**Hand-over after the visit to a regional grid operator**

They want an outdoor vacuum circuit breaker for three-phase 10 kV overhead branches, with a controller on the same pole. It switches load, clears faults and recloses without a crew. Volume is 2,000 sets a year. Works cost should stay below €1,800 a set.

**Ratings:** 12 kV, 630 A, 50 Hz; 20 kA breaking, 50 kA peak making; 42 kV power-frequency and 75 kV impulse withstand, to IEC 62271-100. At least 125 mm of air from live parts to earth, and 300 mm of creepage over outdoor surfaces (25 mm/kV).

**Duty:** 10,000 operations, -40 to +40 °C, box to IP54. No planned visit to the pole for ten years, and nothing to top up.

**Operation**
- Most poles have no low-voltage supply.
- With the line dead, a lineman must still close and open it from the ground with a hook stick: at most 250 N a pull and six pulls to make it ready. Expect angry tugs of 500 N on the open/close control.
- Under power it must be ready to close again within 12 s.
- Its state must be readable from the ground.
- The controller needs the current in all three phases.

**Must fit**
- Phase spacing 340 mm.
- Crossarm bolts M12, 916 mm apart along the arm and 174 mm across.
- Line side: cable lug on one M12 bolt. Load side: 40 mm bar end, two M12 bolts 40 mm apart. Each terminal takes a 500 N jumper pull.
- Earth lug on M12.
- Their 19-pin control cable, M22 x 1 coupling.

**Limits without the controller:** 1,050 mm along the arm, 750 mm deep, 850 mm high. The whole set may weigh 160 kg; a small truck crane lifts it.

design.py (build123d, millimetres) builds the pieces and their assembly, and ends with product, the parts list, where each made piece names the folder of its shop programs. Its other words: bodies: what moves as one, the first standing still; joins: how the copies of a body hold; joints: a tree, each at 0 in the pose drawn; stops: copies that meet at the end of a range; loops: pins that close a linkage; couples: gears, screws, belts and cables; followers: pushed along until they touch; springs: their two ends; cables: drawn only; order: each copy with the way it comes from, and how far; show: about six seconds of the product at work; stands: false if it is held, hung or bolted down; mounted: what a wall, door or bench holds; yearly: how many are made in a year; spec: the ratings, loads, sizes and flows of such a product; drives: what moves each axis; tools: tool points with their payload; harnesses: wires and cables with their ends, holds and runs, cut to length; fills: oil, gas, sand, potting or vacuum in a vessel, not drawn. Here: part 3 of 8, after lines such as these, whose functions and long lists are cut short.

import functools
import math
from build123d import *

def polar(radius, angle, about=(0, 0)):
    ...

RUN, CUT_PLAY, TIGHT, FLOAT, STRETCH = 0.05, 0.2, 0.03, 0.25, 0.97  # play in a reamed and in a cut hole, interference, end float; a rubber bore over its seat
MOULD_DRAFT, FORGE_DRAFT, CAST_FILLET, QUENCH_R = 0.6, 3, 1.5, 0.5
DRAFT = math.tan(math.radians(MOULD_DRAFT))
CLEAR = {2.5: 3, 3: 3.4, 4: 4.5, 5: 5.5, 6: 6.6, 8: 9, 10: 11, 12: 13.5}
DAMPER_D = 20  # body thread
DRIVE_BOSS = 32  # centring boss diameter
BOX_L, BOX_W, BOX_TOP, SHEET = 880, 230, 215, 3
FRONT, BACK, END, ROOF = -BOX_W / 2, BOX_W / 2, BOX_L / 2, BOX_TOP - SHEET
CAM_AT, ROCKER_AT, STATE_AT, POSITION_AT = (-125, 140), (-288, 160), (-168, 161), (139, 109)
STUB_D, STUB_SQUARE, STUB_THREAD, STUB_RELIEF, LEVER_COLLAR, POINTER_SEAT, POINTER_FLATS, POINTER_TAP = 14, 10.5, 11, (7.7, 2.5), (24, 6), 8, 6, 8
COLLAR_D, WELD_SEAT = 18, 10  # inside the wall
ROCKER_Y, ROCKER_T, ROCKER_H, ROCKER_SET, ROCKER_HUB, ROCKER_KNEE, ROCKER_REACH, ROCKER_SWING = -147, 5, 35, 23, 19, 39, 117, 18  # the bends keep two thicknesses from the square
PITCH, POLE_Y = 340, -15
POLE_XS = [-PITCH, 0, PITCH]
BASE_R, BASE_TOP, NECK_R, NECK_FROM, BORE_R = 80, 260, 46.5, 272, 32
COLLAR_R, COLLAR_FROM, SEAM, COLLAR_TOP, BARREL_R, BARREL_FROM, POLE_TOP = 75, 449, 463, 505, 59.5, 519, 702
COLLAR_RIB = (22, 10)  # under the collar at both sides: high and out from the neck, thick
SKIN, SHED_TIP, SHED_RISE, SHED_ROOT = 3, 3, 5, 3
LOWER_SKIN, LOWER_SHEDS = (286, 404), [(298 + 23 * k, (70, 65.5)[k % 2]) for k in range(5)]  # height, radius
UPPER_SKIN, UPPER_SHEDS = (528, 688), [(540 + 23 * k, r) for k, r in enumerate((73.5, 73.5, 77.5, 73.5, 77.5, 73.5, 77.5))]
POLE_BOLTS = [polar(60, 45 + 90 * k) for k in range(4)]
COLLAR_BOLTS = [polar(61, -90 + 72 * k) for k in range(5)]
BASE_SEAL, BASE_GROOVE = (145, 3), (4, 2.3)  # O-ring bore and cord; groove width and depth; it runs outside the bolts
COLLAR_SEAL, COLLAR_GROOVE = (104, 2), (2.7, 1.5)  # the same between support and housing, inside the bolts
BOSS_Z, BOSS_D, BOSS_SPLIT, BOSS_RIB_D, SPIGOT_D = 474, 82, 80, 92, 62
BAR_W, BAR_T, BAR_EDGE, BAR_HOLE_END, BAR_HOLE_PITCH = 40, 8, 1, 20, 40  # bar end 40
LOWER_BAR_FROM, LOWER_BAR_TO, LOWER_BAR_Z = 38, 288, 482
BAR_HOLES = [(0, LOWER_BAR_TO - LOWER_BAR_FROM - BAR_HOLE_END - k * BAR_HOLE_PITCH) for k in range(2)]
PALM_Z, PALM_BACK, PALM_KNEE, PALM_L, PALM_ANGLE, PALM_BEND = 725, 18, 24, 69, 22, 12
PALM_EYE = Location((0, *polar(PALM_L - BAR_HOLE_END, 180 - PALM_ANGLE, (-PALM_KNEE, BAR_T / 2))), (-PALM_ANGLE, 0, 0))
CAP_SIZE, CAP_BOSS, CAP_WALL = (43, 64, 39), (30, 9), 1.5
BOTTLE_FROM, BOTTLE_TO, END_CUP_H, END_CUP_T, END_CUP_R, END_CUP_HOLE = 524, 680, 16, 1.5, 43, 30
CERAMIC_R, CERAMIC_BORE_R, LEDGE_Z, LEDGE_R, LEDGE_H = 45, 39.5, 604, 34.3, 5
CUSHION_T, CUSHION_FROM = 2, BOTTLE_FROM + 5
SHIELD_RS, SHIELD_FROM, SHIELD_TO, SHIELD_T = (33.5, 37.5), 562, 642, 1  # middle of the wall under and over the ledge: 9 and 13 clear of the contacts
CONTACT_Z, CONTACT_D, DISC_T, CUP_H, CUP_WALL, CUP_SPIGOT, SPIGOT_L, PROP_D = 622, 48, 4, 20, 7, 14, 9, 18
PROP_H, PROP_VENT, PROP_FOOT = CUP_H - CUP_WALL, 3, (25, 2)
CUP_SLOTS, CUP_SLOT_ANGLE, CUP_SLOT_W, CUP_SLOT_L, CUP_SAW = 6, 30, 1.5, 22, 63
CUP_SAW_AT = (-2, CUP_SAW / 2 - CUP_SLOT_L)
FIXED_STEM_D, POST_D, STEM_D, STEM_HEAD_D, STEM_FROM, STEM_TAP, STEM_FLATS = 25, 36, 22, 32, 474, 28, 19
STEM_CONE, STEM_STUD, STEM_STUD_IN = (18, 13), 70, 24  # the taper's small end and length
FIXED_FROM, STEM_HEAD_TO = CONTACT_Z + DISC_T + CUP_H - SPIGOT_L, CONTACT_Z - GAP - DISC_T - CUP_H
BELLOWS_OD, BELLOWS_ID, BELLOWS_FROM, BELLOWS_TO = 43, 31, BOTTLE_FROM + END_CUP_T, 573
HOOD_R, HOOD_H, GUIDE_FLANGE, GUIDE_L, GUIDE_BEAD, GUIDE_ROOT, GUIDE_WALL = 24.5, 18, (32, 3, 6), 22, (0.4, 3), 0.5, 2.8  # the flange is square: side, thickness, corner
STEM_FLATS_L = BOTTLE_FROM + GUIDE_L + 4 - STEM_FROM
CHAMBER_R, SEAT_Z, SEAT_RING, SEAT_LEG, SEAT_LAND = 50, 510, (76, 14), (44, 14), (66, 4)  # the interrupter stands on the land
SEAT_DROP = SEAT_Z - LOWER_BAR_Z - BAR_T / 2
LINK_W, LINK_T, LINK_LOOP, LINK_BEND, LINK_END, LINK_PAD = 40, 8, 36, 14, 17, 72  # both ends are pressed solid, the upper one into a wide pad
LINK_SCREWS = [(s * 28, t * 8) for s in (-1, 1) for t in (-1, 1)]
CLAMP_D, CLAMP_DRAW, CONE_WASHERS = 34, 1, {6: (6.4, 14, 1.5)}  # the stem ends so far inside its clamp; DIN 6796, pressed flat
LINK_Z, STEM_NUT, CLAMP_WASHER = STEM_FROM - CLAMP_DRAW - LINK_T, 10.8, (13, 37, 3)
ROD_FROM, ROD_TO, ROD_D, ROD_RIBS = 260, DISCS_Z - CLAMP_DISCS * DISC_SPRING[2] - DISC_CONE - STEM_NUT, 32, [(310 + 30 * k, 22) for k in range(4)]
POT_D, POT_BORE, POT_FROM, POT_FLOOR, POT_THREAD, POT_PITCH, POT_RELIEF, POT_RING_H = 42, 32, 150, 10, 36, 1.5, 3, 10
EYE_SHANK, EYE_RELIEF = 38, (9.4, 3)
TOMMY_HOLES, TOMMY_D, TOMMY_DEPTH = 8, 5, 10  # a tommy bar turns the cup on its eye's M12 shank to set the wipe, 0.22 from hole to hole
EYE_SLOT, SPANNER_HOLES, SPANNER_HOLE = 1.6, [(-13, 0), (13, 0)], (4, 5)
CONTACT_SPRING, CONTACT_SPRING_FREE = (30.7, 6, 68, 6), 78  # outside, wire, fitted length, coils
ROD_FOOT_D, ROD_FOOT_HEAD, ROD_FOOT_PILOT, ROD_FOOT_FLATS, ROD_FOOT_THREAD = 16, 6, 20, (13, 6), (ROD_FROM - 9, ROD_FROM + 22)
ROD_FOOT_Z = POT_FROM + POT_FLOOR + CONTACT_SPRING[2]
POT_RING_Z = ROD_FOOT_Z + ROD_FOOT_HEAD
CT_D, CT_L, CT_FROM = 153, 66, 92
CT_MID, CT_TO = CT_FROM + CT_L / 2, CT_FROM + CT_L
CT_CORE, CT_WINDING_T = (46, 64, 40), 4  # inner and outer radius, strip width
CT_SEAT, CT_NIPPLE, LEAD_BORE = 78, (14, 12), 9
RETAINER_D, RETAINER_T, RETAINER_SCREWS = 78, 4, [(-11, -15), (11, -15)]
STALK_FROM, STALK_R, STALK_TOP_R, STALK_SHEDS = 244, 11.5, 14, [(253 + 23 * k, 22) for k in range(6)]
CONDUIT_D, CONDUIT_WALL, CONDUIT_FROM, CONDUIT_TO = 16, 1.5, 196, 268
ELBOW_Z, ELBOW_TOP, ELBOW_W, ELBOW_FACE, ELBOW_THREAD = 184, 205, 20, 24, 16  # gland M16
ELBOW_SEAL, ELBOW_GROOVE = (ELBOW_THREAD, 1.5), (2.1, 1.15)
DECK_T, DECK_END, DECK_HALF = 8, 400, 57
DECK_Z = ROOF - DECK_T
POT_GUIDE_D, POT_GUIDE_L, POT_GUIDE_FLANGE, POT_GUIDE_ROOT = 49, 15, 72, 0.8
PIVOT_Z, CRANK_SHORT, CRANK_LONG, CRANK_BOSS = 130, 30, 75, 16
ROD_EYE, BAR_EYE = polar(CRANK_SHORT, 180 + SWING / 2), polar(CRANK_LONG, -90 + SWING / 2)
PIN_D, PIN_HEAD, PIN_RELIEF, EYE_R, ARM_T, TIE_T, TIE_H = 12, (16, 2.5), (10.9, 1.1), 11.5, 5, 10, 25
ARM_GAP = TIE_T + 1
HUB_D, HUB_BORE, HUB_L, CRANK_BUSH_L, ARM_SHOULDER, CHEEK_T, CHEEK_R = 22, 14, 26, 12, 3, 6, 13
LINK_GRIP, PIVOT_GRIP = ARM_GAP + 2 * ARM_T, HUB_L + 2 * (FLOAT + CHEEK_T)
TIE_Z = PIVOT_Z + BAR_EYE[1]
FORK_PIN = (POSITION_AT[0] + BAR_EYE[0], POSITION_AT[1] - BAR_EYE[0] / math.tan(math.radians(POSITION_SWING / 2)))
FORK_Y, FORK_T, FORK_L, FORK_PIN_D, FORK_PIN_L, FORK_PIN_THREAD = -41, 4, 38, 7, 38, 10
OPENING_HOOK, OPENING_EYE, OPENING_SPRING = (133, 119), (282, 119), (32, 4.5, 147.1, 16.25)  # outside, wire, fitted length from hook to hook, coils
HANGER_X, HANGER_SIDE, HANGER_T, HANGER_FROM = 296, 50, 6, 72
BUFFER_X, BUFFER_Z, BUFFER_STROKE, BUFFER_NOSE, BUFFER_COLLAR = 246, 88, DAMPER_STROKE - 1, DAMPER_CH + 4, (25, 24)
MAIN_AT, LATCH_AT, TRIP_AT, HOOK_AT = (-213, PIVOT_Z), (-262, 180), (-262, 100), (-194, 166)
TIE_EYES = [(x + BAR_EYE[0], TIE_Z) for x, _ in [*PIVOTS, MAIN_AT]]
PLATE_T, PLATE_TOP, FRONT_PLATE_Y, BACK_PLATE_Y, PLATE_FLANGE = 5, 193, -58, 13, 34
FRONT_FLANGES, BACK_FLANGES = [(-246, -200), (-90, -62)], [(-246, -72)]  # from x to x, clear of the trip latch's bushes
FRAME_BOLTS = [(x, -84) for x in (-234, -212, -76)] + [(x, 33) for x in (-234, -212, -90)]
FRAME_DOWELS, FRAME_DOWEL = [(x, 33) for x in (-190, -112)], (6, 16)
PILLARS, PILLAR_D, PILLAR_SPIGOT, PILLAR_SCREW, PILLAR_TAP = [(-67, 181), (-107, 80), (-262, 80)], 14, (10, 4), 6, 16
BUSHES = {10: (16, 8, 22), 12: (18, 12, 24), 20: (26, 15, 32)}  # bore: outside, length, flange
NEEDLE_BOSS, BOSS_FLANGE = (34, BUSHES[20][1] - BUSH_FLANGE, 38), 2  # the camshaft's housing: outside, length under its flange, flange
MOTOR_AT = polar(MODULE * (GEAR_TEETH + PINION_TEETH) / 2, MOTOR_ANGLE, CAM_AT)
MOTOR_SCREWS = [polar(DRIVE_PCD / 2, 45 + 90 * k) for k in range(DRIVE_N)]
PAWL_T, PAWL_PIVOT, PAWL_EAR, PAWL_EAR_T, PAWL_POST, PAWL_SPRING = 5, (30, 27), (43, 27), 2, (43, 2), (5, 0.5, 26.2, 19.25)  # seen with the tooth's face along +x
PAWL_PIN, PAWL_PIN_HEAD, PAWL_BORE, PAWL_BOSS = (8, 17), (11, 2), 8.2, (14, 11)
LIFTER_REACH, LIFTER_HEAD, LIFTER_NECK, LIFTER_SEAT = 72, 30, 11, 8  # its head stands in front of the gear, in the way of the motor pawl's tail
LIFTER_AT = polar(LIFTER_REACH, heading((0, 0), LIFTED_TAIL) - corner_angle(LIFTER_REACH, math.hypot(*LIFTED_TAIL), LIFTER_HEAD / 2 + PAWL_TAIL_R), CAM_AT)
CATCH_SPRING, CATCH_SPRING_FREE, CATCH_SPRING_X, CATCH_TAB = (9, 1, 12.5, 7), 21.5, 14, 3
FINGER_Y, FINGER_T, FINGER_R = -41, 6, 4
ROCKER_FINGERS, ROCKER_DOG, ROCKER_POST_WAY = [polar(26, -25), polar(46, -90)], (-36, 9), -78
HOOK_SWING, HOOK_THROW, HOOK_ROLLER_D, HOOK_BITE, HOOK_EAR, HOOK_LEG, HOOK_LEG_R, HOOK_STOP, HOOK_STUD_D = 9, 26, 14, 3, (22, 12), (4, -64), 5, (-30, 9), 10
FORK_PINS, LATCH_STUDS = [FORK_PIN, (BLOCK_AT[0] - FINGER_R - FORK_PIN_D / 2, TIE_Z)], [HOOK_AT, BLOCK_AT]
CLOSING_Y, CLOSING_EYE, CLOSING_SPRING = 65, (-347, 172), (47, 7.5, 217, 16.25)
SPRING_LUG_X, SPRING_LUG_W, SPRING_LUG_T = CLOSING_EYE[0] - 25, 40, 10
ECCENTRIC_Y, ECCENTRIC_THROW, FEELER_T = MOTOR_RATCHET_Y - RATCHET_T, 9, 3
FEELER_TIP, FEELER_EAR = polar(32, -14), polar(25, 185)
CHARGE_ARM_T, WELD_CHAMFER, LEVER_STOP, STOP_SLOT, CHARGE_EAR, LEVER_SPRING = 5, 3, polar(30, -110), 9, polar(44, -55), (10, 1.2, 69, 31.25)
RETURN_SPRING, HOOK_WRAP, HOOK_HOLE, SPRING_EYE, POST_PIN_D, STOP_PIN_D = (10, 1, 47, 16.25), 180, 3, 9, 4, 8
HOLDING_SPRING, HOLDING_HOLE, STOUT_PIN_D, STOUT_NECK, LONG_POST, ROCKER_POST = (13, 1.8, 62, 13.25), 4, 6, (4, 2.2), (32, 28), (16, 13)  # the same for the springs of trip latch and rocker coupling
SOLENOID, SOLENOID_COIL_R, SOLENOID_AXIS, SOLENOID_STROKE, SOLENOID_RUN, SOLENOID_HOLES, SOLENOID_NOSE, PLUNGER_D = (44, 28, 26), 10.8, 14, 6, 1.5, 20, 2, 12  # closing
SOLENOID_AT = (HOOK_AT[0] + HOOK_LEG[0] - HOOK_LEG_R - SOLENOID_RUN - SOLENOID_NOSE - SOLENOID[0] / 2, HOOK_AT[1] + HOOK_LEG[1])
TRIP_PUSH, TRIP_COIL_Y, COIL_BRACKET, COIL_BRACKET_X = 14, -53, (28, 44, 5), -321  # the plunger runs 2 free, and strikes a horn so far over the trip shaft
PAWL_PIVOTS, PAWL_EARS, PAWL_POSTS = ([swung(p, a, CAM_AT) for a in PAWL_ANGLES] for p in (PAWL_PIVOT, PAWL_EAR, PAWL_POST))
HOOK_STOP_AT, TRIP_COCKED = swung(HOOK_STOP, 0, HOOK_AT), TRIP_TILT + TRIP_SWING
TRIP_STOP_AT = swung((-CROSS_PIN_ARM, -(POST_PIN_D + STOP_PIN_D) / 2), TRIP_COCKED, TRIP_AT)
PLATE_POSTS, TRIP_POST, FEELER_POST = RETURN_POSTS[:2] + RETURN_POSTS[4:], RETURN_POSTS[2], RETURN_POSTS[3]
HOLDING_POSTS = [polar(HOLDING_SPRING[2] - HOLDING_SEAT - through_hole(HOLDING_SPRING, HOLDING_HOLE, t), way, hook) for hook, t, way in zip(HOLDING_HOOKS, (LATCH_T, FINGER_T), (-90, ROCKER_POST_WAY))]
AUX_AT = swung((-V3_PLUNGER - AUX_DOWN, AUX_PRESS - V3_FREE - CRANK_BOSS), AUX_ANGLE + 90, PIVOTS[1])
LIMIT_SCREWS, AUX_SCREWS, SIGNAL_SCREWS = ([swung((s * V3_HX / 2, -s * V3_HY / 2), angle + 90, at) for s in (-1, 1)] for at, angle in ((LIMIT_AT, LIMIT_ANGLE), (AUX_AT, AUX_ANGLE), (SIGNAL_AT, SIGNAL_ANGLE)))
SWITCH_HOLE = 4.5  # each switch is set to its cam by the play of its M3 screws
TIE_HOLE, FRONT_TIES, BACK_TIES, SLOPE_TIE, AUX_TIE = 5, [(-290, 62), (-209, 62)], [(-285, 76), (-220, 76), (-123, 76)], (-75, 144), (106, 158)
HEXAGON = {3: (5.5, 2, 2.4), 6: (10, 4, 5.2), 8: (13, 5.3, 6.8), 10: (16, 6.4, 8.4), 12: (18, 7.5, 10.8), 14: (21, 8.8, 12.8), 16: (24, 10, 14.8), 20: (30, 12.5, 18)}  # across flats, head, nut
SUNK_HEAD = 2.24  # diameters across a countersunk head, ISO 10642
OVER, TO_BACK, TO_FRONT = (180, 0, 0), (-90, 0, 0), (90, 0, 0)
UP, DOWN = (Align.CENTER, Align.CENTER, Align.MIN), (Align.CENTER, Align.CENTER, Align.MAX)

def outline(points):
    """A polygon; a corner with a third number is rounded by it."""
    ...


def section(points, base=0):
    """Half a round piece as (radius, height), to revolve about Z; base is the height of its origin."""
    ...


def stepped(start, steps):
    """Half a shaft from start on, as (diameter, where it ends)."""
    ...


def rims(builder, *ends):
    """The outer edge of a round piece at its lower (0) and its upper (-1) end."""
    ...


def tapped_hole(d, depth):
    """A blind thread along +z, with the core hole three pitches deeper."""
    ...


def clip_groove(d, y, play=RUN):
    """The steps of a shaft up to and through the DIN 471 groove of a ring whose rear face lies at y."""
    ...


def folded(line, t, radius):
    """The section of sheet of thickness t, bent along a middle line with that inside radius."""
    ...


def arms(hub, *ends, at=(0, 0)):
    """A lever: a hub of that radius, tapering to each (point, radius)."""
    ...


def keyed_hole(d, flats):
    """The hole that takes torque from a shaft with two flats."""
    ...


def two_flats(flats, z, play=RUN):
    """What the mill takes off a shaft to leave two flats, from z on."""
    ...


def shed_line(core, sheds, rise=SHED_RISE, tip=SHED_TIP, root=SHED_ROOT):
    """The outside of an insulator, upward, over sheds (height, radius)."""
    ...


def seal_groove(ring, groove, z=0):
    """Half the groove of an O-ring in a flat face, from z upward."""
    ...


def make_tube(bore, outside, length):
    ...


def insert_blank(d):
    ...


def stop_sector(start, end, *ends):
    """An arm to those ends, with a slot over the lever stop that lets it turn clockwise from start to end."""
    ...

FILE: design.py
def make_rocker_arm():  # its dog trips the breaker; it closes it through a spring, which gives way if the interlock bars the latch
    post = (HOLDING_POSTS[1][0] - ROCKER_AT[0], HOLDING_POSTS[1][1] - ROCKER_AT[1])
    with BuildPart() as arm:
        extrude(stop_sector(-ROCKER_SWING, ROCKER_SWING, (ROCKER_DOG, 9), (post, 8)), CHARGE_ARM_T)
        for at, d in ((ROCKER_DOG, STOP_PIN_D), (post, STOUT_PIN_D)):
            with Locations(at):
                Hole(d / 2)
        with Locations((0, 0, CHARGE_ARM_T)):
            CounterSinkHole(STUB_D / 2, STUB_D / 2 + WELD_CHAMFER, counter_sink_angle=90)  # takes the seam, which is dressed flush
    return arm.part


def make_state_feeler():
    with BuildPart() as feeler:
        extrude(arms(9, (FEELER_TIP, FINGER_R), (FEELER_EAR, FINGER_R)), FEELER_T)
        Hole(WELD_SEAT / 2)
        with Locations(FEELER_EAR):
            Hole(HOOK_HOLE / 2)
    return feeler.part


def make_position_fork():
    with BuildPart() as fork:
        with BuildSketch():
            Circle(10)
            Rectangle(FORK_L, 20, align=(Align.MIN, Align.CENTER))
            with Locations((FORK_L, 0)):
                SlotOverall(FORK_L, FORK_PIN_D + 0.2, mode=Mode.SUBTRACT)
            Circle(WELD_SEAT / 2, mode=Mode.SUBTRACT)
        extrude(amount=FORK_T)
    return fork.part


# ======== Poles


def side_boss(base, start):
    """The plane across the lower terminal at start behind the pole's axis."""
    return Plane((0, start, BOSS_Z - base), x_dir=(1, 0, 0), z_dir=(0, 1, 0))


@functools.cache
def make_support():
    with BuildPart() as support:
        with Locations(side_boss(BOX_TOP, 0)):
            Cylinder(BOSS_D / 2, BOSS_SPLIT, align=UP)
        split(bisect_by=Plane.XY.offset(SEAM - BOX_TOP), keep=Keep.BOTTOM)
        revolve(section([(0, BOX_TOP), (BASE_R, BOX_TOP), (BASE_R, BASE_TOP, 9), (NECK_R, NECK_FROM, 12), (NECK_R, LOWER_SKIN[0]), (NECK_R - SKIN, LOWER_SKIN[0]),
                         (NECK_R - SKIN, LOWER_SKIN[1]), (NECK_R, LOWER_SKIN[1]), (NECK_R, COLLAR_FROM), (COLLAR_R, COLLAR_FROM, 2), (COLLAR_R, SEAM, 1), (0, SEAM)], BOX_TOP), Axis.Z)
        (rib, t), under = COLLAR_RIB, COLLAR_FROM - BOX_TOP
        with BuildSketch(Plane.XZ):
            Polygon((1 - NECK_R, under - rib - 1), (NECK_R - 1, under - rib - 1), (NECK_R + rib, under), (-NECK_R - rib, under), align=None)
        extrude(amount=t / 2, both=True)
        Cone(BORE_R + 1, BORE_R - 1, SEAM - BOX_TOP, align=UP, mode=Mode.SUBTRACT)
        revolve(seal_groove(BASE_SEAL, BASE_GROOVE), Axis.Z, mode=Mode.SUBTRACT)
        revolve(seal_groove(COLLAR_SEAL, COLLAR_GROOVE, SEAM - BOX_TOP - COLLAR_GROOVE[1]), Axis.Z, mode=Mode.SUBTRACT)
        with Locations(*POLE_BOLTS):
            add(insert_blank(10), mode=Mode.SUBTRACT)
        with Locations(*[(*p, COLLAR_FROM - BOX_TOP) for p in COLLAR_BOLTS]):
            Cylinder(CLEAR[8] / 2, SEAM - COLLAR_FROM, align=UP, mode=Mode.SUBTRACT)
            Cylinder(10, 20, align=DOWN, mode=Mode.SUBTRACT)  # room for the heads beside the boss
    return support.part


def shed_sleeve(core, ends, sheds):
    with BuildPart() as sleeve:
        revolve(section([(core - SKIN, ends[0]), (core, ends[0]), *shed_line(core, sheds), (core, ends[1]), (core - SKIN, ends[1])], ends[0]), Axis.Z)
    return sleeve.part


@functools.cache
def make_lower_sheds():
    return shed_sleeve(NECK_R, LOWER_SKIN, LOWER_SHEDS)


@functools.cache
def make_upper_sheds():
    return shed_sleeve(BARREL_R, UPPER_SKIN, UPPER_SHEDS)


def cushion_line():
    """The outside of the interrupter's cushion, upward; it runs smoothly over the ceramic's edges."""
    skin, top = CERAMIC_R + CUSHION_T, BOTTLE_TO + CUSHION_T
    return [(END_CUP_R, CUSHION_FROM), (END_CUP_R + CUSHION_T, CUSHION_FROM, 1), (skin, BOTTLE_FROM + END_CUP_H - 3, 10), (skin, BOTTLE_TO - END_CUP_H + 3, 10), (END_CUP_R + CUSHION_T, top, 7), (POST_D / 2, top)]


@functools.cache
def make_cushion():  # takes up the resin's shrinkage on the ceramic
    low, high = BOTTLE_FROM + END_CUP_H, BOTTLE_TO - END_CUP_H
    with BuildPart() as cushion:
        revolve(section([*cushion_line(), (POST_D / 2, BOTTLE_TO), (END_CUP_R, BOTTLE_TO, 3 * END_CUP_T), (END_CUP_R, high), (CERAMIC_R, high), (CERAMIC_R, low), (END_CUP_R, low)], CUSHION_FROM), Axis.Z)
    return cushion.part


def guide_window():
    """Holds the stem guide's square flange against turning."""
    side, _, corner = GUIDE_FLANGE
    with BuildSketch() as sketch:
        RectangleRounded(side + CUT_PLAY, side + CUT_PLAY, corner)
    return sketch.sketch


@functools.cache
def make_housing():
    face, tail, boss, rib = CT_FROM - POLE_Y, CT_TO - POLE_Y, BOSS_D / 2, BOSS_RIB_D / 2
    with BuildPart() as housing:
        with Locations(side_boss(SEAM, 0)):
            Cylinder(boss, BOSS_SPLIT + 0.5, align=UP)
        split(bisect_by=Plane.XY, keep=Keep.TOP)
        ribs = [p for y in (face - 17, face - 8) for p in ((boss, y - 2.5), (rib, y - 2, 1.5), (rib, y + 2, 1.5), (boss, y + 2.5))]
        revolve(side_boss(SEAM, 0) * section([(0, BOSS_SPLIT + 0.5), (boss, BOSS_SPLIT + 0.5), *ribs, (boss, face), (SPIGOT_D / 2, face), (SPIGOT_D / 2, tail), (0, tail)]), Axis((0, 0, BOSS_Z - SEAM), (0, 1, 0)))
        revolve(section([(0, SEAM), (COLLAR_R, SEAM, 1), (COLLAR_R, COLLAR_TOP, 8), (BARREL_R, BARREL_FROM, 8), (BARREL_R, UPPER_SKIN[0]), (BARREL_R - SKIN, UPPER_SKIN[0]),
                         (BARREL_R - SKIN, UPPER_SKIN[1]), (BARREL_R, UPPER_SKIN[1]), (BARREL_R, POLE_TOP, 10), (0, POLE_TOP)], SEAM), Axis.Z)
        with BuildSketch():  # the chamber of the flexible link
            Circle(CHAMBER_R)
            with Locations((0, LOWER_BAR_FROM)):
                Rectangle(2 * CHAMBER_R, CHAMBER_R, align=(Align.CENTER, Align.MIN), mode=Mode.SUBTRACT)
        extrude(amount=SEAT_Z - SEAM, mode=Mode.SUBTRACT)
        extrude(Plane.XY.offset(SEAT_Z - SEAM) * guide_window(), SEAT_RING[1], mode=Mode.SUBTRACT)
        revolve(section([(0, BOTTLE_FROM), (END_CUP_R, BOTTLE_FROM, 3 * END_CUP_T), *cushion_line(), (POST_D / 2, POLE_TOP), (0, POLE_TOP)], SEAM), Axis.Z, mode=Mode.SUBTRACT)  # the interrupter in its cushion, cast in
        with Locations((0, 0, SEAT_Z - SEAM)):
            add(ring_seat_blank(), mode=Mode.SUBTRACT)
        with Locations((0, LOWER_BAR_FROM, LOWER_BAR_Z - SEAM)):
            add(make_lower_terminal(), mode=Mode.SUBTRACT)
        with Locations(*COLLAR_BOLTS, *[Location((x, tail, BOSS_Z - SEAM + z), (90, 0, 0)) for x, z in RETAINER_SCREWS]):
            add(insert_blank(8), mode=Mode.SUBTRACT)
    return housing.part


def ring_seat_forging(stock):
    """Parted through the middle of the ring; stock lies under the ring and under the leg."""
    (outside, high), (wide, thick) = SEAT_RING, SEAT_LEG
    parting, back = Plane.XY.offset(high / 2), LOWER_BAR_FROM + thick
    with BuildPart() as forging:
        with BuildSketch(parting, mode=Mode.PRIVATE) as plan:
            Circle(outside / 2)
            RectangleRounded(wide, back, 7, align=(Align.CENTER, Align.MIN))
            fillet(plan.vertices().filter_by(lambda v: abs(math.hypot(v.X, v.Y) - outside / 2) < RUN and v.Y > 0), 4)
        extrude(plan.sketch, high / 2 - SEAT_LAND[1], taper=FORGE_DRAFT)
        fillet(forging.edges().group_by(Axis.Z)[-1], 2)
        with Locations((0, 0, high)):
            Cone(SEAT_LAND[0] / 2 + 1, SEAT_LAND[0] / 2, SEAT_LAND[1], align=DOWN)
        fillet(forging.edges().filter_by(GeomType.CIRCLE).filter_by(lambda edge: abs(edge.radius - SEAT_LAND[0] / 2 - 1) < RUN), 2)
        extrude(plan.sketch, -high / 2 - stock, taper=FORGE_DRAFT)
        with BuildSketch(parting):
            with Locations((0, back)):
                RectangleRounded(wide, thick + 7, 7, align=(Align.CENTER, Align.MAX))
        extrude(amount=-high / 2 - SEAT_DROP - stock, taper=FORGE_DRAFT)  # brazed to the lower terminal
    return forging.part


@functools.cache
def ring_seat_blank():
    with BuildPart() as seat:
        add(ring_seat_forging(0))
        Box(SEAT_RING[0], 2 * LOWER_BAR_FROM, SEAT_DROP, align=DOWN, mode=Mode.SUBTRACT)
        extrude(guide_window(), SEAT_RING[1], mode=Mode.SUBTRACT)
    return seat.part


@functools.cache
def make_ring_seat():
    with BuildPart() as seat:
        add(ring_seat_blank())
        with Locations(*LINK_SCREWS):
            Hole(6 / 2)  # tapped M6
    return seat.part


@functools.cache
def make_lower_terminal():
    with BuildPart() as bar:
        with BuildSketch(Plane.XZ):
            RectangleRounded(BAR_W, BAR_T, BAR_EDGE)
        extrude(amount=LOWER_BAR_FROM - LOWER_BAR_TO)
        with Locations(*BAR_HOLES):
            Hole(CLEAR[12] / 2)  # bar end 40
    return bar.part


@functools.cache
def make_upper_terminal():
    knee = (-PALM_KNEE, BAR_T / 2)
    with BuildPart() as palm:
        extrude(Plane.YZ * folded([(PALM_BACK, BAR_T / 2), knee, polar(PALM_L, 180 - PALM_ANGLE, knee)], BAR_T, PALM_BEND), BAR_W / 2, both=True)
        with Locations((0, 0, 0), PALM_EYE):
            Hole(CLEAR[12] / 2)  # lug M12
    return palm.part


@functools.cache
def make_phase_cap():
    wide, long, high = CAP_SIZE
    with BuildPart() as cap:
        Box(*CAP_SIZE, align=UP)
        fillet(cap.edges().filter_by(Axis.Z) + cap.edges().group_by(Axis.Z)[-1], CAP_WALL)
        Cylinder(CAP_BOSS[0] / 2, high + CAP_BOSS[1], align=UP)
        fillet(cap.edges().group_by(Axis.Z)[-1], 2)
        Box(wide - 2 * CAP_WALL, long - 2 * CAP_WALL, high - CAP_WALL, align=UP, mode=Mode.SUBTRACT)
        Cylinder(CAP_BOSS[0] / 2 - CAP_WALL, high + CAP_BOSS[1] - CAP_WALL, align=UP, mode=Mode.SUBTRACT)
        with Locations((0, 0, PALM_Z - POLE_TOP)):
            add(make_upper_terminal(), mode=Mode.SUBTRACT)  # the slit that grips the palm
    return cap.part


# ======== Vacuum interrupter


@functools.cache
def make_envelope():
    low, high = BOTTLE_FROM + END_CUP_H, BOTTLE_TO - END_CUP_H
    with BuildPart() as envelope:
        revolve(section([(CERAMIC_BORE_R, low), (CERAMIC_R, low), (CERAMIC_R, high), (CERAMIC_BORE_R, high), (CERAMIC_BORE_R, LEDGE_Z), (LEDGE_R, LEDGE_Z, SHIELD_T),
                         (LEDGE_R, LEDGE_Z - LEDGE_H), (CERAMIC_BORE_R, LEDGE_Z - 2 * LEDGE_H)], low), Axis.Z)
    return envelope.part


@functools.cache
def make_end_cup():
    r, z = END_CUP_R - END_CUP_T / 2, END_CUP_T / 2
    with BuildPart() as cup:
        revolve(Plane.XZ * folded([(END_CUP_HOLE / 2, z), (r, z), (r, END_CUP_H)], END_CUP_T, 2 * END_CUP_T), Axis.Z)
    return cup.part


@functools.cache
def make_vapour_shield():
    """Its step is brazed to the ledge in the middle of the ceramic."""
    (low, high), z = SHIELD_RS, SHIELD_T / 2
    with BuildPart() as shield:
        revolve(Plane.XZ * folded([(low, SHIELD_FROM - LEDGE_Z), (low, z), (high, z), (high, SHIELD_TO - LEDGE_Z)], SHIELD_T, SHIELD_T), Axis.Z)
    return shield.part


@functools.cache
def make_bellows_shield():
    r, z = HOOD_R - SHIELD_T / 2, SHIELD_T / 2
    with BuildPart() as shield:
        revolve(Plane.XZ * folded([(STEM_D / 2, z), (r, z), (r, SHIELD_T - HOOD_H)], SHIELD_T, 2 * SHIELD_T), Axis.Z)
    return shield.part


def make_bellows():
    return make_tube(BELLOWS_ID, BELLOWS_OD, BELLOWS_TO - BELLOWS_FROM)


def cup_slot(k):
    """The middle of a slot's mouth on the rim: x points outward, and the slot runs down along -y."""
    return Rot(0, 0, 360 * k / CUP_SLOTS) * Location(((CONTACT_D - CUP_WALL) / 2, CUP_SLOT_L / 2 * math.cos(math.radians(CUP_SLOT_ANGLE)), CUP_H), (CUP_SLOT_ANGLE, 0, 0))


def contact_cup_blank():
    with BuildPart() as cup:
        Cylinder(CONTACT_D / 2, CUP_H, align=UP)
        fillet(cup.edges().group_by(Axis.Z)[0], 3)
        with Locations((0, 0, CUP_WALL)):
            Cylinder(CONTACT_D / 2 - CUP_WALL, CUP_H, align=UP, mode=Mode.SUBTRACT)
        Hole(CUP_SPIGOT / 2)
    return cup.part


@functools.cache
def make_contact_cup():
    with BuildPart() as cup:
        add(contact_cup_blank())
        with Locations(*map(cup_slot, range(CUP_SLOTS))), Locations(CUP_SAW_AT):
            Cylinder(CUP_SAW / 2, CUP_SLOT_W, mode=Mode.SUBTRACT)  # slanted slots turn the current, for an axial field
    return cup.part


@functools.cache
def make_contact_prop():
    """Carries the contact force past the cup's slotted wall; a cross hole lets its air out."""
    with BuildPart() as prop:
        revolve(stepped(0, [(PROP_D, PROP_H - PROP_FOOT[1]), (PROP_FOOT[0], PROP_H)]), Axis.Z)
        Hole(CUP_SPIGOT / 2)
        with Locations((0, 0, PROP_H / 2)):
            Cylinder(PROP_VENT / 2, PROP_D + 1, rotation=(0, 90, 0), mode=Mode.SUBTRACT)
    return prop.part


@functools.cache
def make_contact_disc():
    with BuildPart() as disc:
        revolve(section([(0, 0), (CONTACT_D / 2, 0), (CONTACT_D / 2, DISC_T, 2), (0, DISC_T)]), Axis.Z)
    return disc.part


@functools.cache
def make_fixed_stem():
    with BuildPart() as stem:
        revolve(stepped(FIXED_FROM, [(CUP_SPIGOT - RUN, FIXED_FROM + SPIGOT_L), (FIXED_STEM_D, BOTTLE_TO - END_CUP_T), (END_CUP_HOLE - RUN, BOTTLE_TO), (POST_D, PALM_Z)]), Axis.Z)
        chamfer(rims(stem, 0, -1), 0.5)
        with Locations(Location((0, 0, PALM_Z - FIXED_FROM), OVER)):
            add(tapped_hole(12, STEM_TAP), mode=Mode.SUBTRACT)
    return stem.part


@functools.cache
def moving_stem_blank():
    (tip, long), r = STEM_CONE, (STEM_D - RUN) / 2
    with BuildPart() as stem:
        revolve(stepped(STEM_FROM, [(2 * r, BELLOWS_TO + SHIELD_T), (STEM_HEAD_D, STEM_HEAD_TO), (CUP_SPIGOT - RUN, STEM_HEAD_TO + SPIGOT_L)]), Axis.Z)
        chamfer(rims(stem, -1), 0.5)
        revolve(section([(tip / 2, 0), (r, 0), (r, long)]), Axis.Z, mode=Mode.SUBTRACT)  # the clamp's taper
        add(tapped_hole(12, STEM_TAP), mode=Mode.SUBTRACT)
    return stem.part


@functools.cache
def make_moving_stem():
    with BuildPart() as stem:
        add(moving_stem_blank())
        extrude(two_flats(STEM_FLATS, 0), STEM_FLATS_L, mode=Mode.SUBTRACT)
    return stem.part


def guide_bore():
    with BuildPart() as bore:
        extrude(Plane.XY.offset(GUIDE_L) * keyed_hole(STEM_D + 3 * RUN, STEM_FLATS + RUN), -GUIDE_L - GUIDE_FLANGE[1], taper=-MOULD_DRAFT)
    return bore.part


@functools.cache
def make_stem_guide():
    """Snaps into the end cup. Its bore holds the stem's flats and its square flange lies in the ring seat, so the bellows cannot be twisted."""
    seat, (side, t, corner), (bead, high) = (END_CUP_HOLE - RUN) / 2, GUIDE_FLANGE, GUIDE_BEAD
    with BuildPart() as guide:
        with BuildSketch():
            RectangleRounded(side, side, corner)
        extrude(amount=-t, taper=MOULD_DRAFT)
        revolve(section([(0, -1), (side / 2 - 1, -1), (side / 2 - 1, 0), (seat - END_CUP_T, 0, GUIDE_ROOT), (seat, END_CUP_T), (seat + bead, END_CUP_T + 0.2), (seat + bead, high),
                         (seat - 1, 2 * high), (seat - 1 - DRAFT * GUIDE_L, GUIDE_L), (0, GUIDE_L)]), Axis.Z)
        flat = STEM_FLATS / 2 + GUIDE_WALL
        for s in (-1, 1):
            extrude(Plane.YZ * outline([(s * flat, 0, GUIDE_WALL / 4), (s * side, 0), (s * side, GUIDE_L), (s * (flat - DRAFT * GUIDE_L), GUIDE_L)]), side, both=True, mode=Mode.SUBTRACT)  # keeps the wall even
        add(guide_bore(), mode=Mode.SUBTRACT)
    return guide.part


# ======== From the moving stem to the crank


@functools.cache
def make_stem_clamp():
    """One nut, reached from below, presses the link on its face and draws it up the stem's taper; a key in the stud holds against the spanner.
    The nut goes a quarter turn past snug on its disc springs, and the push rod locks it: 24 MPa on the taper and 8 in the thread of the annealed stem."""
    (tip, long), r = STEM_CONE, (STEM_D - RUN) / 2
    with BuildPart() as clamp:
        revolve(section([(tip / 2 - CLAMP_DRAW * (r - tip / 2) / long, -CLAMP_DRAW), (CLAMP_D / 2, -CLAMP_DRAW), (CLAMP_D / 2, long, 2), (r, long)]), Axis.Z)
    return clamp.part


@functools.cache
def make_flexible_link():
    low, top = LINK_T / 2, SEAT_Z - LINK_Z - LINK_T / 2
    with BuildPart() as link:
        extrude(Plane.YZ * folded([(LINK_END, low), (-LINK_LOOP, low), (-LINK_LOOP, top), (LINK_END, top)], LINK_T, LINK_BEND), LINK_W / 2, both=True)
        with BuildSketch(Plane.XY.offset(top)):
            RectangleRounded(LINK_PAD, 2 * LINK_END, 6)
        extrude(amount=LINK_T / 2, both=True)
        Cylinder(13 / 2, LINK_T, align=UP, mode=Mode.SUBTRACT)
        with Locations((0, 0, top)):
            Cylinder(STEM_D / 2 + 1, LINK_T, mode=Mode.SUBTRACT)
            with Locations(*LINK_SCREWS):
                Cylinder(CLEAR[6] / 2, LINK_T, mode=Mode.SUBTRACT)
    return link.part


@functools.cache
def make_push_rod():
    with BuildPart() as rod:
        revolve(section([(0, ROD_FROM), (ROD_D / 2, ROD_FROM, 2), *shed_line(ROD_D / 2, ROD_RIBS, 2), (ROD_D / 2, ROD_TO, 2), (0, ROD_TO)], ROD_FROM), Axis.Z)
        with Locations((0, 0, 0), Location((0, 0, ROD_TO - ROD_FROM), (180, 0, 0))):
            add(insert_blank(12), mode=Mode.SUBTRACT)
    return rod.part


@functools.cache
def make_rod_foot():
    """Its head rides on the contact spring; the M12 end is locked in the push rod."""
    start, (shoulder, tip), (flats, long) = ROD_FOOT_Z - ROD_FOOT_PILOT, ROD_FOOT_THREAD, ROD_FOOT_FLATS
    with BuildPart() as foot:
        revolve(stepped(start, [(ROD_FOOT_D, ROD_FOOT_Z), (POT_BORE - 0.4, POT_RING_Z), (ROD_FOOT_D - RUN, shoulder), (9.4, shoulder + 3), (12, tip)]), Axis.Z)
        chamfer(rims(foot, 0, -1), 1.2)
        extrude(two_flats(flats, shoulder - start), -long, mode=Mode.SUBTRACT)  # for a spanner
    return foot.part


def spring_cup_blank():
    floor, top, outside, thread, relief = POT_FROM + POT_FLOOR, POT_RING_Z + POT_RING_H, POT_D / 2 - RUN, POT_THREAD / 2, POT_RING_Z + POT_RELIEF
    with BuildPart() as cup:
        revolve(section([(0, POT_FROM), (outside, POT_FROM, 1), (outside, top, 1), (thread, top), (thread, relief), (thread + 0.25, relief),
                         (thread + 0.25, POT_RING_Z), (POT_BORE / 2, POT_RING_Z), (POT_BORE / 2, floor), (0, floor)], POT_FROM), Axis.Z)
    return cup.part

@functools.cache
def make_spring_cup():
    with BuildPart() as cup:
        add(spring_cup_blank())
        Hole(12 / 2)  # tapped M12
        with Locations((0, 0, POT_FLOOR / 2)), PolarLocations(POT_D / 2, TOMMY_HOLES):
            Cylinder(TOMMY_D / 2, 2 * TOMMY_DEPTH, rotation=(0, 90, 0), mode=Mode.SUBTRACT)
    return cup.part


def cup_eye_blank():
    neck, wide = EYE_RELIEF
    with BuildPart() as eye:
        revolve(section([(0, -EYE_R), (EYE_R, -EYE_R, EYE_R - 1.5), (EYE_R, EYE_R), (neck / 2, EYE_R), (neck / 2, EYE_R + wide), (12 / 2, EYE_R + wide), (12 / 2, EYE_SHANK), (0, EYE_SHANK)]), Axis.Z)
        chamfer(rims(eye, -1), 1.2)
    return eye.part


@functools.cache
def make_cup_eye():
    with BuildPart() as eye:
        add(cup_eye_blank())
        extrude(two_flats(TIE_T, EYE_R), -2 * EYE_R, mode=Mode.SUBTRACT)
        with BuildSketch(Plane.XZ):
            SlotCenterToCenter(EYE_SLOT, PIN_D)  # the pin's arc
        extrude(amount=TIE_T, both=True, mode=Mode.SUBTRACT)
    return eye.part


def make_contact_spring():  # 1460 N as the contacts touch, 1800 N closed
    outside, wire, fitted, _ = CONTACT_SPRING
    return make_tube(outside - 2 * wire, outside, fitted)


@functools.cache
def make_cup_ring():
    with BuildPart() as ring:
        Cylinder(POT_THREAD / 2, POT_RING_H, align=UP)  # M36 x 1.5
        chamfer(rims(ring, 0, -1), 1)
        Hole(ROD_FOOT_D / 2)
        with Locations(*[(*p, POT_RING_H) for p in SPANNER_HOLES]):
            Hole(SPANNER_HOLE[0] / 2, SPANNER_HOLE[1])  # for a pin spanner
    return ring.part


# ======== Current transformers


def ct_ring(grow):
    """Half the core, or the winding that lies so thick round it."""
    inner, outer, wide = CT_CORE
    corner = (grow,) if grow else ()
    return section([(r, CT_L / 2 + s * (wide / 2 + grow), *corner) for r, s in ((inner - grow, -1), (outer + grow, -1), (outer + grow, 1), (inner - grow, 1))])


@functools.cache
def make_ct_core():
    with BuildPart() as core:
        revolve(ct_ring(0), Axis.Z)
    return core.part


@functools.cache
def make_ct_winding():  # 120 turns
    with BuildPart() as winding:
        revolve(ct_ring(CT_WINDING_T), Axis.Z)
        revolve(ct_ring(0), Axis.Z, mode=Mode.SUBTRACT)
        with Locations(Location((0, CT_CORE[1], CT_L / 2), (-90, 0, 0))):
            Cylinder(LEAD_BORE / 2, 3 * CT_WINDING_T, mode=Mode.SUBTRACT)  # start and finish part here for the leads
    return winding.part


@functools.cache
def make_ct_body():
    bore = SPIGOT_D / 2 + 0.25
    with BuildPart() as body:
        revolve(section([(bore, 0), (CT_D / 2, 0, 2.5), (CT_D / 2, CT_L, 2.5), (bore, CT_L)]), Axis.Z)
        with Locations(Location((0, CT_SEAT, CT_L / 2), (-90, 0, 0))):
            Cylinder(STALK_TOP_R, 6, align=DOWN)
            Cylinder(CT_NIPPLE[0] / 2, CT_NIPPLE[1], align=UP)
            Cylinder(LEAD_BORE / 2, 2 * CT_NIPPLE[1] + 2, mode=Mode.SUBTRACT)  # the secondary leads
        revolve(ct_ring(CT_WINDING_T), Axis.Z, mode=Mode.SUBTRACT)
    return body.part


@functools.cache
def make_ct_retainer():
    with BuildPart() as retainer:
        with BuildSketch():
            Circle(RETAINER_D / 2)
            with Locations((0, LOWER_BAR_Z - BOSS_Z)):
                SlotCenterToCenter(BAR_W, BAR_T + 1, mode=Mode.SUBTRACT)
            with Locations(*RETAINER_SCREWS):
                Circle(CLEAR[8] / 2, mode=Mode.SUBTRACT)
        extrude(amount=RETAINER_T)
    return retainer.part


@functools.cache
def make_stalk():
    """Bonded to the transformer's boss and nipple with silicone, which also seals the leads in, so that all creepage runs over the sheds; stretched over the conduit."""
    top, nipple, conduit = BOSS_Z - CT_SEAT, (CT_NIPPLE[0] + CUT_PLAY) / 2, STRETCH * CONDUIT_D / 2
    with BuildPart() as stalk:
        revolve(section([(conduit, STALK_FROM), (STALK_R, STALK_FROM), *shed_line(STALK_R, STALK_SHEDS, 3, 2.5), (STALK_TOP_R, top), (nipple, top), (nipple, top - CT_NIPPLE[1]),
                         (LEAD_BORE / 2, top - CT_NIPPLE[1]), (LEAD_BORE / 2, CONDUIT_TO), (conduit, CONDUIT_TO)], STALK_FROM), Axis.Z)
    return stalk.part


def make_conduit():
    return make_tube(CONDUIT_D - 2 * CONDUIT_WALL, CONDUIT_D, CONDUIT_TO - CONDUIT_FROM)


@functools.cache
def make_conduit_elbow():
    with BuildPart() as elbow:
        with Locations((0, CT_MID - BACK, ELBOW_TOP - ELBOW_Z)):
            Box(ELBOW_FACE, ELBOW_W, ELBOW_TOP - ELBOW_Z + ELBOW_FACE / 2, align=DOWN)
            fillet(elbow.edges().group_by(Axis.Y)[-1].filter_by(Axis.Z), 8)
            Cylinder(CONDUIT_D / 2, ELBOW_TOP - CONDUIT_FROM, align=DOWN, mode=Mode.SUBTRACT)
            Cylinder(CONDUIT_D / 2 - CONDUIT_WALL, ELBOW_TOP - ELBOW_Z + 7, align=DOWN, mode=Mode.SUBTRACT)
        with Locations(Plane.XZ):
            Cylinder(ELBOW_THREAD / 2 + ELBOW_GROOVE[0], ELBOW_GROOVE[1], align=DOWN, mode=Mode.SUBTRACT)  # the O-ring lies round the thread's root
            Cylinder(ELBOW_THREAD / 2, ELBOW_GROOVE[1], align=DOWN)
            Cylinder(ELBOW_THREAD / 2, 13, align=UP)
            Cylinder(6, ELBOW_W, mode=Mode.SUBTRACT)
    return elbow.part


# ======== Deck, cranks and bar


def make_deck():
    with BuildPart() as deck:
        with BuildSketch():
            with Locations((0, POLE_Y)):
                RectangleRounded(2 * DECK_END, 2 * DECK_HALF, 10)
            for left, right in FRONT_FLANGES:
                with Locations(((left + right) / 2, POLE_Y - DECK_HALF)):
                    RectangleRounded(right - left, 48, 8)  # ears for the mechanism's front plate
            with Locations((CLOSING_EYE[0] - 10, POLE_Y + DECK_HALF)):
                RectangleRounded(66, 96, 6)  # and for the spring lug
            with Locations((CAM_AT[0], POLE_Y - DECK_HALF)):
                RectangleRounded(60, 16, 4, mode=Mode.SUBTRACT)  # clears the gear
            with Locations(*[(x, POLE_Y) for x in POLE_XS]):
                Circle(POT_GUIDE_D / 2, mode=Mode.SUBTRACT)
                with Locations(*POLE_BOLTS):
                    Circle(CLEAR[10] / 2, mode=Mode.SUBTRACT)
            with Locations(*FRAME_BOLTS):
                Circle(8 / 2, mode=Mode.SUBTRACT)  # tapped M8
            with Locations(*FRAME_DOWELS):
                Circle(FRAME_DOWEL[0] / 2, mode=Mode.SUBTRACT)
        extrude(amount=DECK_T)
    return deck.part


@functools.cache
def make_cheek():
    top = DECK_Z - PIVOT_Z
    with BuildPart() as cheek:
        extrude(outline([(-CHEEK_R, -CHEEK_R, 10), (CHEEK_R, -CHEEK_R, 10), (42, top), (0, top), (0, top - 16), (-CHEEK_R, CHEEK_R)]), CHEEK_T)
        Hole(PIN_D / 2)
    return cheek.part


def make_hanger():
    """An angle that hangs from the deck, with the buffer and the opening spring's eye in one leg."""
    half = HANGER_SIDE / 2
    with BuildPart() as hanger:
        extrude(outline([(0, -half), (HANGER_T, -half), (HANGER_T, half), (HANGER_T - HANGER_SIDE, half), (HANGER_T - HANGER_SIDE, half - HANGER_T), (0, half - HANGER_T)]), DECK_Z - HANGER_FROM)
        with BuildSketch(Plane.YZ):
            with Locations((0, BUFFER_Z - HANGER_FROM)):
                Circle(DAMPER_D / 2)  # tapped M20 x 1.5
            with Locations((0, OPENING_EYE[1] - HANGER_FROM)):
                Circle(8 / 2)  # tapped M8
        extrude(amount=HANGER_T, mode=Mode.SUBTRACT)
    return hanger.part


def make_switch_bracket():
    top, (x, z) = DECK_Z - AUX_AT[1], (AUX_TIE[0] - AUX_AT[0], AUX_TIE[1] - AUX_AT[1])
    with BuildPart() as bracket:
        extrude(outline([(-9, -18, 3), (12, -18, 3), (12, z - 6), (x + 6, z - 6, 3), (x + 6, z + 6, 3), (12, z + 6), (12, top), (-3, top), (-9, 20)]), CHEEK_T)
        with Locations((x, z)):
            Hole(TIE_HOLE / 2)
        with Locations(*[(u - AUX_AT[0], v - AUX_AT[1]) for u, v in AUX_SCREWS]):
            Hole(SWITCH_HOLE / 2)
    return bracket.part


def make_spring_lug():
    """The closing spring is hooked on slack, and drawn up through this lug by its eye bolt."""
    top, half = DECK_Z - CLOSING_EYE[1], SPRING_LUG_W / 2
    with BuildPart() as lug:
        extrude(outline([(-14, -15, 10), (14, -15, 10), (half, top), (-half, top)]), SPRING_LUG_T)
        Hole(CLEAR[10] / 2)
    return lug.part


@functools.cache
def make_cup_guide():
    """Its flange lies in the roof's hole, between the deck and the pole; the root's radius is sunk to clear the deck's edge."""
    bore, outside, root = POT_D / 2 + 2 * RUN, POT_GUIDE_D / 2 - 2 * RUN, POT_GUIDE_ROOT
    with BuildPart() as guide:
        revolve(section([(bore, -POT_GUIDE_L), (outside - DRAFT * (POT_GUIDE_L + root), -POT_GUIDE_L, 1), (outside, root, root), (outside + 2 * root, root, root), (outside + 4 * root, 0),
                         (POT_GUIDE_FLANGE / 2, 0), (POT_GUIDE_FLANGE / 2, SHEET), (bore + DRAFT * (POT_GUIDE_L + SHEET), SHEET, 2)]), Axis.Z)
    return guide.part


@functools.cache
def make_crank_plate():
    with BuildPart() as plate:
        extrude(arms(CRANK_BOSS, (ROD_EYE, EYE_R), (BAR_EYE, EYE_R)), ARM_T)
        Hole(HUB_D / 2)
        with Locations(ROD_EYE, BAR_EYE):
            Hole(PIN_D / 2)
    return plate.part


@functools.cache
def make_crank_hub():
    seat = HUB_D - CUT_PLAY
    with BuildPart() as hub:
        revolve(stepped(-HUB_L / 2, [(seat, -ARM_GAP / 2), (HUB_D + ARM_SHOULDER, ARM_GAP / 2), (seat, HUB_L / 2)]), Axis.Z)
        Hole(HUB_BORE / 2)
    return hub.part


def headed_pin(grip, play=RUN):
    """The head's underside lies on z = 0; a circlip follows the grip."""
    with BuildPart() as pin:
        revolve(stepped(0, [*clip_groove(PIN_D, grip + 1.1, play), (PIN_D - play, grip + 2.8)]), Axis.Z)
        Cylinder(PIN_HEAD[0] / 2, PIN_HEAD[1], align=DOWN)
        chamfer(pin.edges().group_by(Axis.Z)[0] + pin.edges().group_by(Axis.Z)[-1], 0.5)
    return pin.part


@functools.cache
def make_link_pin(play=RUN):
    """Case hardened, so with a round relief under the head."""
    neck, wide = PIN_RELIEF
    with BuildPart() as pin:
        add(headed_pin(LINK_GRIP, play))
        revolve(section([(PIN_D, 0), (PIN_D, wide), (neck / 2, wide, QUENCH_R), (neck / 2, 0, QUENCH_R)]), Axis.Z, mode=Mode.SUBTRACT)
    return pin.part


@functools.cache
def make_pivot_pin():
    return headed_pin(PIVOT_GRIP)


def make_tie_bar():
    """Its origin lies under the middle pole."""
    on_bar = lambda p: (p[0], p[1] - TIE_Z)
    first, last, hook, pin = TIE_EYES[0][0], TIE_EYES[2][0], on_bar(OPENING_HOOK), on_bar(FORK_PIN)
    with BuildPart() as bar:
        with BuildSketch():
            with Locations(((first + last) / 2, 0)):
                SlotCenterToCenter(last - first, TIE_H)
            add(outline([(hook[0] - 10, 0), (pin[0] + 16, 0), (pin[0] + 11, pin[1] + 9, 4), (hook[0] + 10, pin[1] + 14), (hook[0] + 10, hook[1] + 10, 8), (hook[0] - 10, hook[1] + 10, 8)]))
            add(outline([(BUFFER_X - 30, 0), (BUFFER_X, 0), (BUFFER_X, BUFFER_Z - TIE_Z + 13, 1), (BUFFER_X - 16, BUFFER_Z - TIE_Z + 13, 4)]))
            for places, d in ((TIE_EYES[:3], PIN_D), (FORK_PINS, FORK_PIN_THREAD), ([OPENING_HOOK], SPRING_EYE)):
                with Locations(*map(on_bar, places)):
                    Circle(d / 2, mode=Mode.SUBTRACT)
            with Locations(on_bar(TIE_EYES[3])):
                SlotCenterToCenter(EYE_SLOT, PIN_D, rotation=90, mode=Mode.SUBTRACT)  # the main shaft needn't lie level with the cranks
        extrude(amount=TIE_T)
    return bar.part


@functools.cache
def make_fork_pin():
    """Screwed through the bar from behind: one drives the position pointer's fork, the other the closing interlock."""
    (flats, head, _), (neck, wide) = HEXAGON[FORK_PIN_THREAD], STUB_RELIEF
    corner = flats / math.sqrt(3) + 0.01
    with BuildPart() as pin:
        with BuildSketch():
            RegularPolygon(flats / 2, 6, major_radius=False)
        extrude(amount=head)
        revolve(section([(0, 0), (corner, 0), (corner, head - 1), (corner - 1, head), (0, head)]), Axis.Z, mode=Mode.INTERSECT)
        revolve(Pos(Z=-FORK_PIN_L) * stepped(-FORK_PIN_L, [(FORK_PIN_D, -TIE_T - 2), (FORK_PIN_THREAD, -wide), (neck, 0)]), Axis.Z)
        chamfer(rims(pin, 0, 1), 1)
    return pin.part


def make_eye_bolt(d, length, eye, wide):
    """DIN 444: the eye's middle is the origin."""
    with BuildPart() as bolt:
        Cylinder(d / 2, length, align=UP)
        with Locations(Plane.YZ):
            Cylinder(eye / 2, wide)
            Cylinder(d / 2, wide, mode=Mode.SUBTRACT)
    return bolt.part


@functools.cache
def coil(outside, wire, length, coils):
    r = (outside - wire) / 2
    with BuildPart() as hook:
        with BuildLine(Plane.XZ):
            Line((r, 2 * r), (r, r))
            CenterArc((0, r), r, 0, -HOOK_WRAP)
        with BuildSketch(Plane((r, 0, 2 * r))):
            Circle(0.49 * wire)
        sweep()
        split(bisect_by=Plane.XY)
    with BuildPart() as spring:
        with Locations((0, 0, 2 * r - wire / 2)):
            add(make_tube(outside - 2 * wire, outside, length - 4 * r + wire))
        with Locations(Location(), Pos(Z=length) * Rot(Z=360 * coils) * Rot(*OVER)):
            add(hook.part)
    return spring.part


def make_opening_spring():  # 235 N open, 605 N closed
    return coil(*OPENING_SPRING)


def make_closing_spring():  # 520 N discharged, 1810 N charged: 46 J, where the contact and opening springs take 28
    return coil(*CLOSING_SPRING)


def make_lever_spring():  # 14 N as fitted
    return coil(*LEVER_SPRING)


def make_return_spring():  # 11 N as fitted
    return coil(*RETURN_SPRING)


def make_holding_spring():  # 90 N as fitted
    return coil(*HOLDING_SPRING)


def make_catch_spring():  # 26 N with the pawl ducked, 12 N with it up
    outside, wire, fitted, _ = CATCH_SPRING
    return make_tube(outside - 2 * wire, outside, fitted)


def make_pawl_spring():  # 3 N as fitted
    return coil(*PAWL_SPRING)


# ======== Spring mechanism


def from_cam(point):
    """Both side plates have their origin on the camshaft."""
    return (point[0] - CAM_AT[0], point[1] - CAM_AT[1], *point[2:])


def side_plate(edge, flanges, way, rear_y):
    """A plate inside edge, with flanges that are folded along way (1: to the front) under the deck."""
    top, bend = DECK_Z - CAM_AT[1] - PLATE_T / 2, DECK_Z - CAM_AT[1] - 3 * PLATE_T
    with BuildPart() as plate:
        extrude(outline([from_cam(p) for p in edge]), PLATE_T)
        line = [(bend, PLATE_T / 2), (top, PLATE_T / 2), (top, PLATE_T / 2 + way * (PLATE_FLANGE - PLATE_T / 2))]
        for left, right in flanges:
            extrude(Plane.YZ.offset(left - CAM_AT[0]) * folded(line, PLATE_T, PLATE_T), right - left)
        with Locations(*[Location((x - CAM_AT[0], top, rear_y - y), (90, 0, 0)) for x, y in FRAME_BOLTS if abs(y - rear_y) < PLATE_FLANGE]):
            Cylinder(CLEAR[8] / 2, PLATE_T, mode=Mode.SUBTRACT)
        for places, d in (([CAM_AT], NEEDLE_BOSS[0]), ([MAIN_AT], BUSHES[20][0]), ([LATCH_AT], BUSHES[12][0]), ([TRIP_AT], BUSHES[10][0]), (PILLARS, PILLAR_SPIGOT[0])):
            with Locations(*map(from_cam, places)):
                Hole(d / 2)
    return plate.part


def make_front_plate():
    edge = [(-300, 56, 5), (-205, 56, 5), (-190, 68), (-150, 68), (-138, 45, 5), (-124, 45, 5), (-112, 68), (-24, 68, 10), (-24, 135, 10), (-54, PLATE_TOP, 5),
            (-280, PLATE_TOP, 5), (-285, 175, 4), (COIL_BRACKET_X, 175, 20), (COIL_BRACKET_X, 86, 10)]  # stepped down under the first pole's bolt
    with BuildPart() as plate:
        add(side_plate(edge, FRONT_FLANGES, 1, FRONT_PLATE_Y))
        screws = [(SOLENOID_AT[0] + s * SOLENOID_HOLES / 2, SOLENOID_AT[1]) for s in (-1, 1)]
        for places, d in (([ROCKER_AT], BUSHES[12][0]), (LATCH_STUDS, HOOK_STUD_D), ([MOTOR_AT], DRIVE_BOSS + 0.1), ([HOOK_STOP_AT], STOP_PIN_D), (PLATE_POSTS, POST_PIN_D), (screws, CLEAR[4]),
                          (FRONT_TIES, TIE_HOLE), ([LIFTER_AT], LIFTER_SEAT)):
            with Locations(*map(from_cam, places)):
                Hole(d / 2)
        with Locations((*from_cam(MOTOR_AT), PLATE_T)), Locations(*MOTOR_SCREWS):
            CounterSinkHole(CLEAR[5] / 2, SUNK_HEAD * 5 / 2, counter_sink_angle=90)
    return plate.part


def make_back_plate():
    edge = [(-360, 70, 5), (-92, 70, 5), (-92, 125, 20), (-55, 150, 10), (-55, PLATE_TOP, 5), (-291, PLATE_TOP, 5), (-291, 112, 5), (-360, 112, 5)]
    with BuildPart() as plate:
        add(side_plate(edge, BACK_FLANGES, -1, BACK_PLATE_Y))
        for places, d in (([PAWL_PIVOTS[2]], PAWL_BOSS[0]), ([PAWL_POSTS[2], TRIP_POST], POST_PIN_D), (HOLDING_POSTS[:1], STOUT_PIN_D), ([TRIP_STOP_AT], STOP_PIN_D),
                          (LIMIT_SCREWS + SIGNAL_SCREWS, SWITCH_HOLE), ([*BACK_TIES, SLOPE_TIE], TIE_HOLE)):
            with Locations(*map(from_cam, places)):
                Hole(d / 2)
        with Locations(*[Location((*from_cam((x, DECK_Z)), BACK_PLATE_Y - y), TO_FRONT) for x, y in FRAME_DOWELS]):
            Cylinder(FRAME_DOWEL[0] / 2, PLATE_T, align=UP, mode=Mode.SUBTRACT)  # reamed after folding
    return plate.part
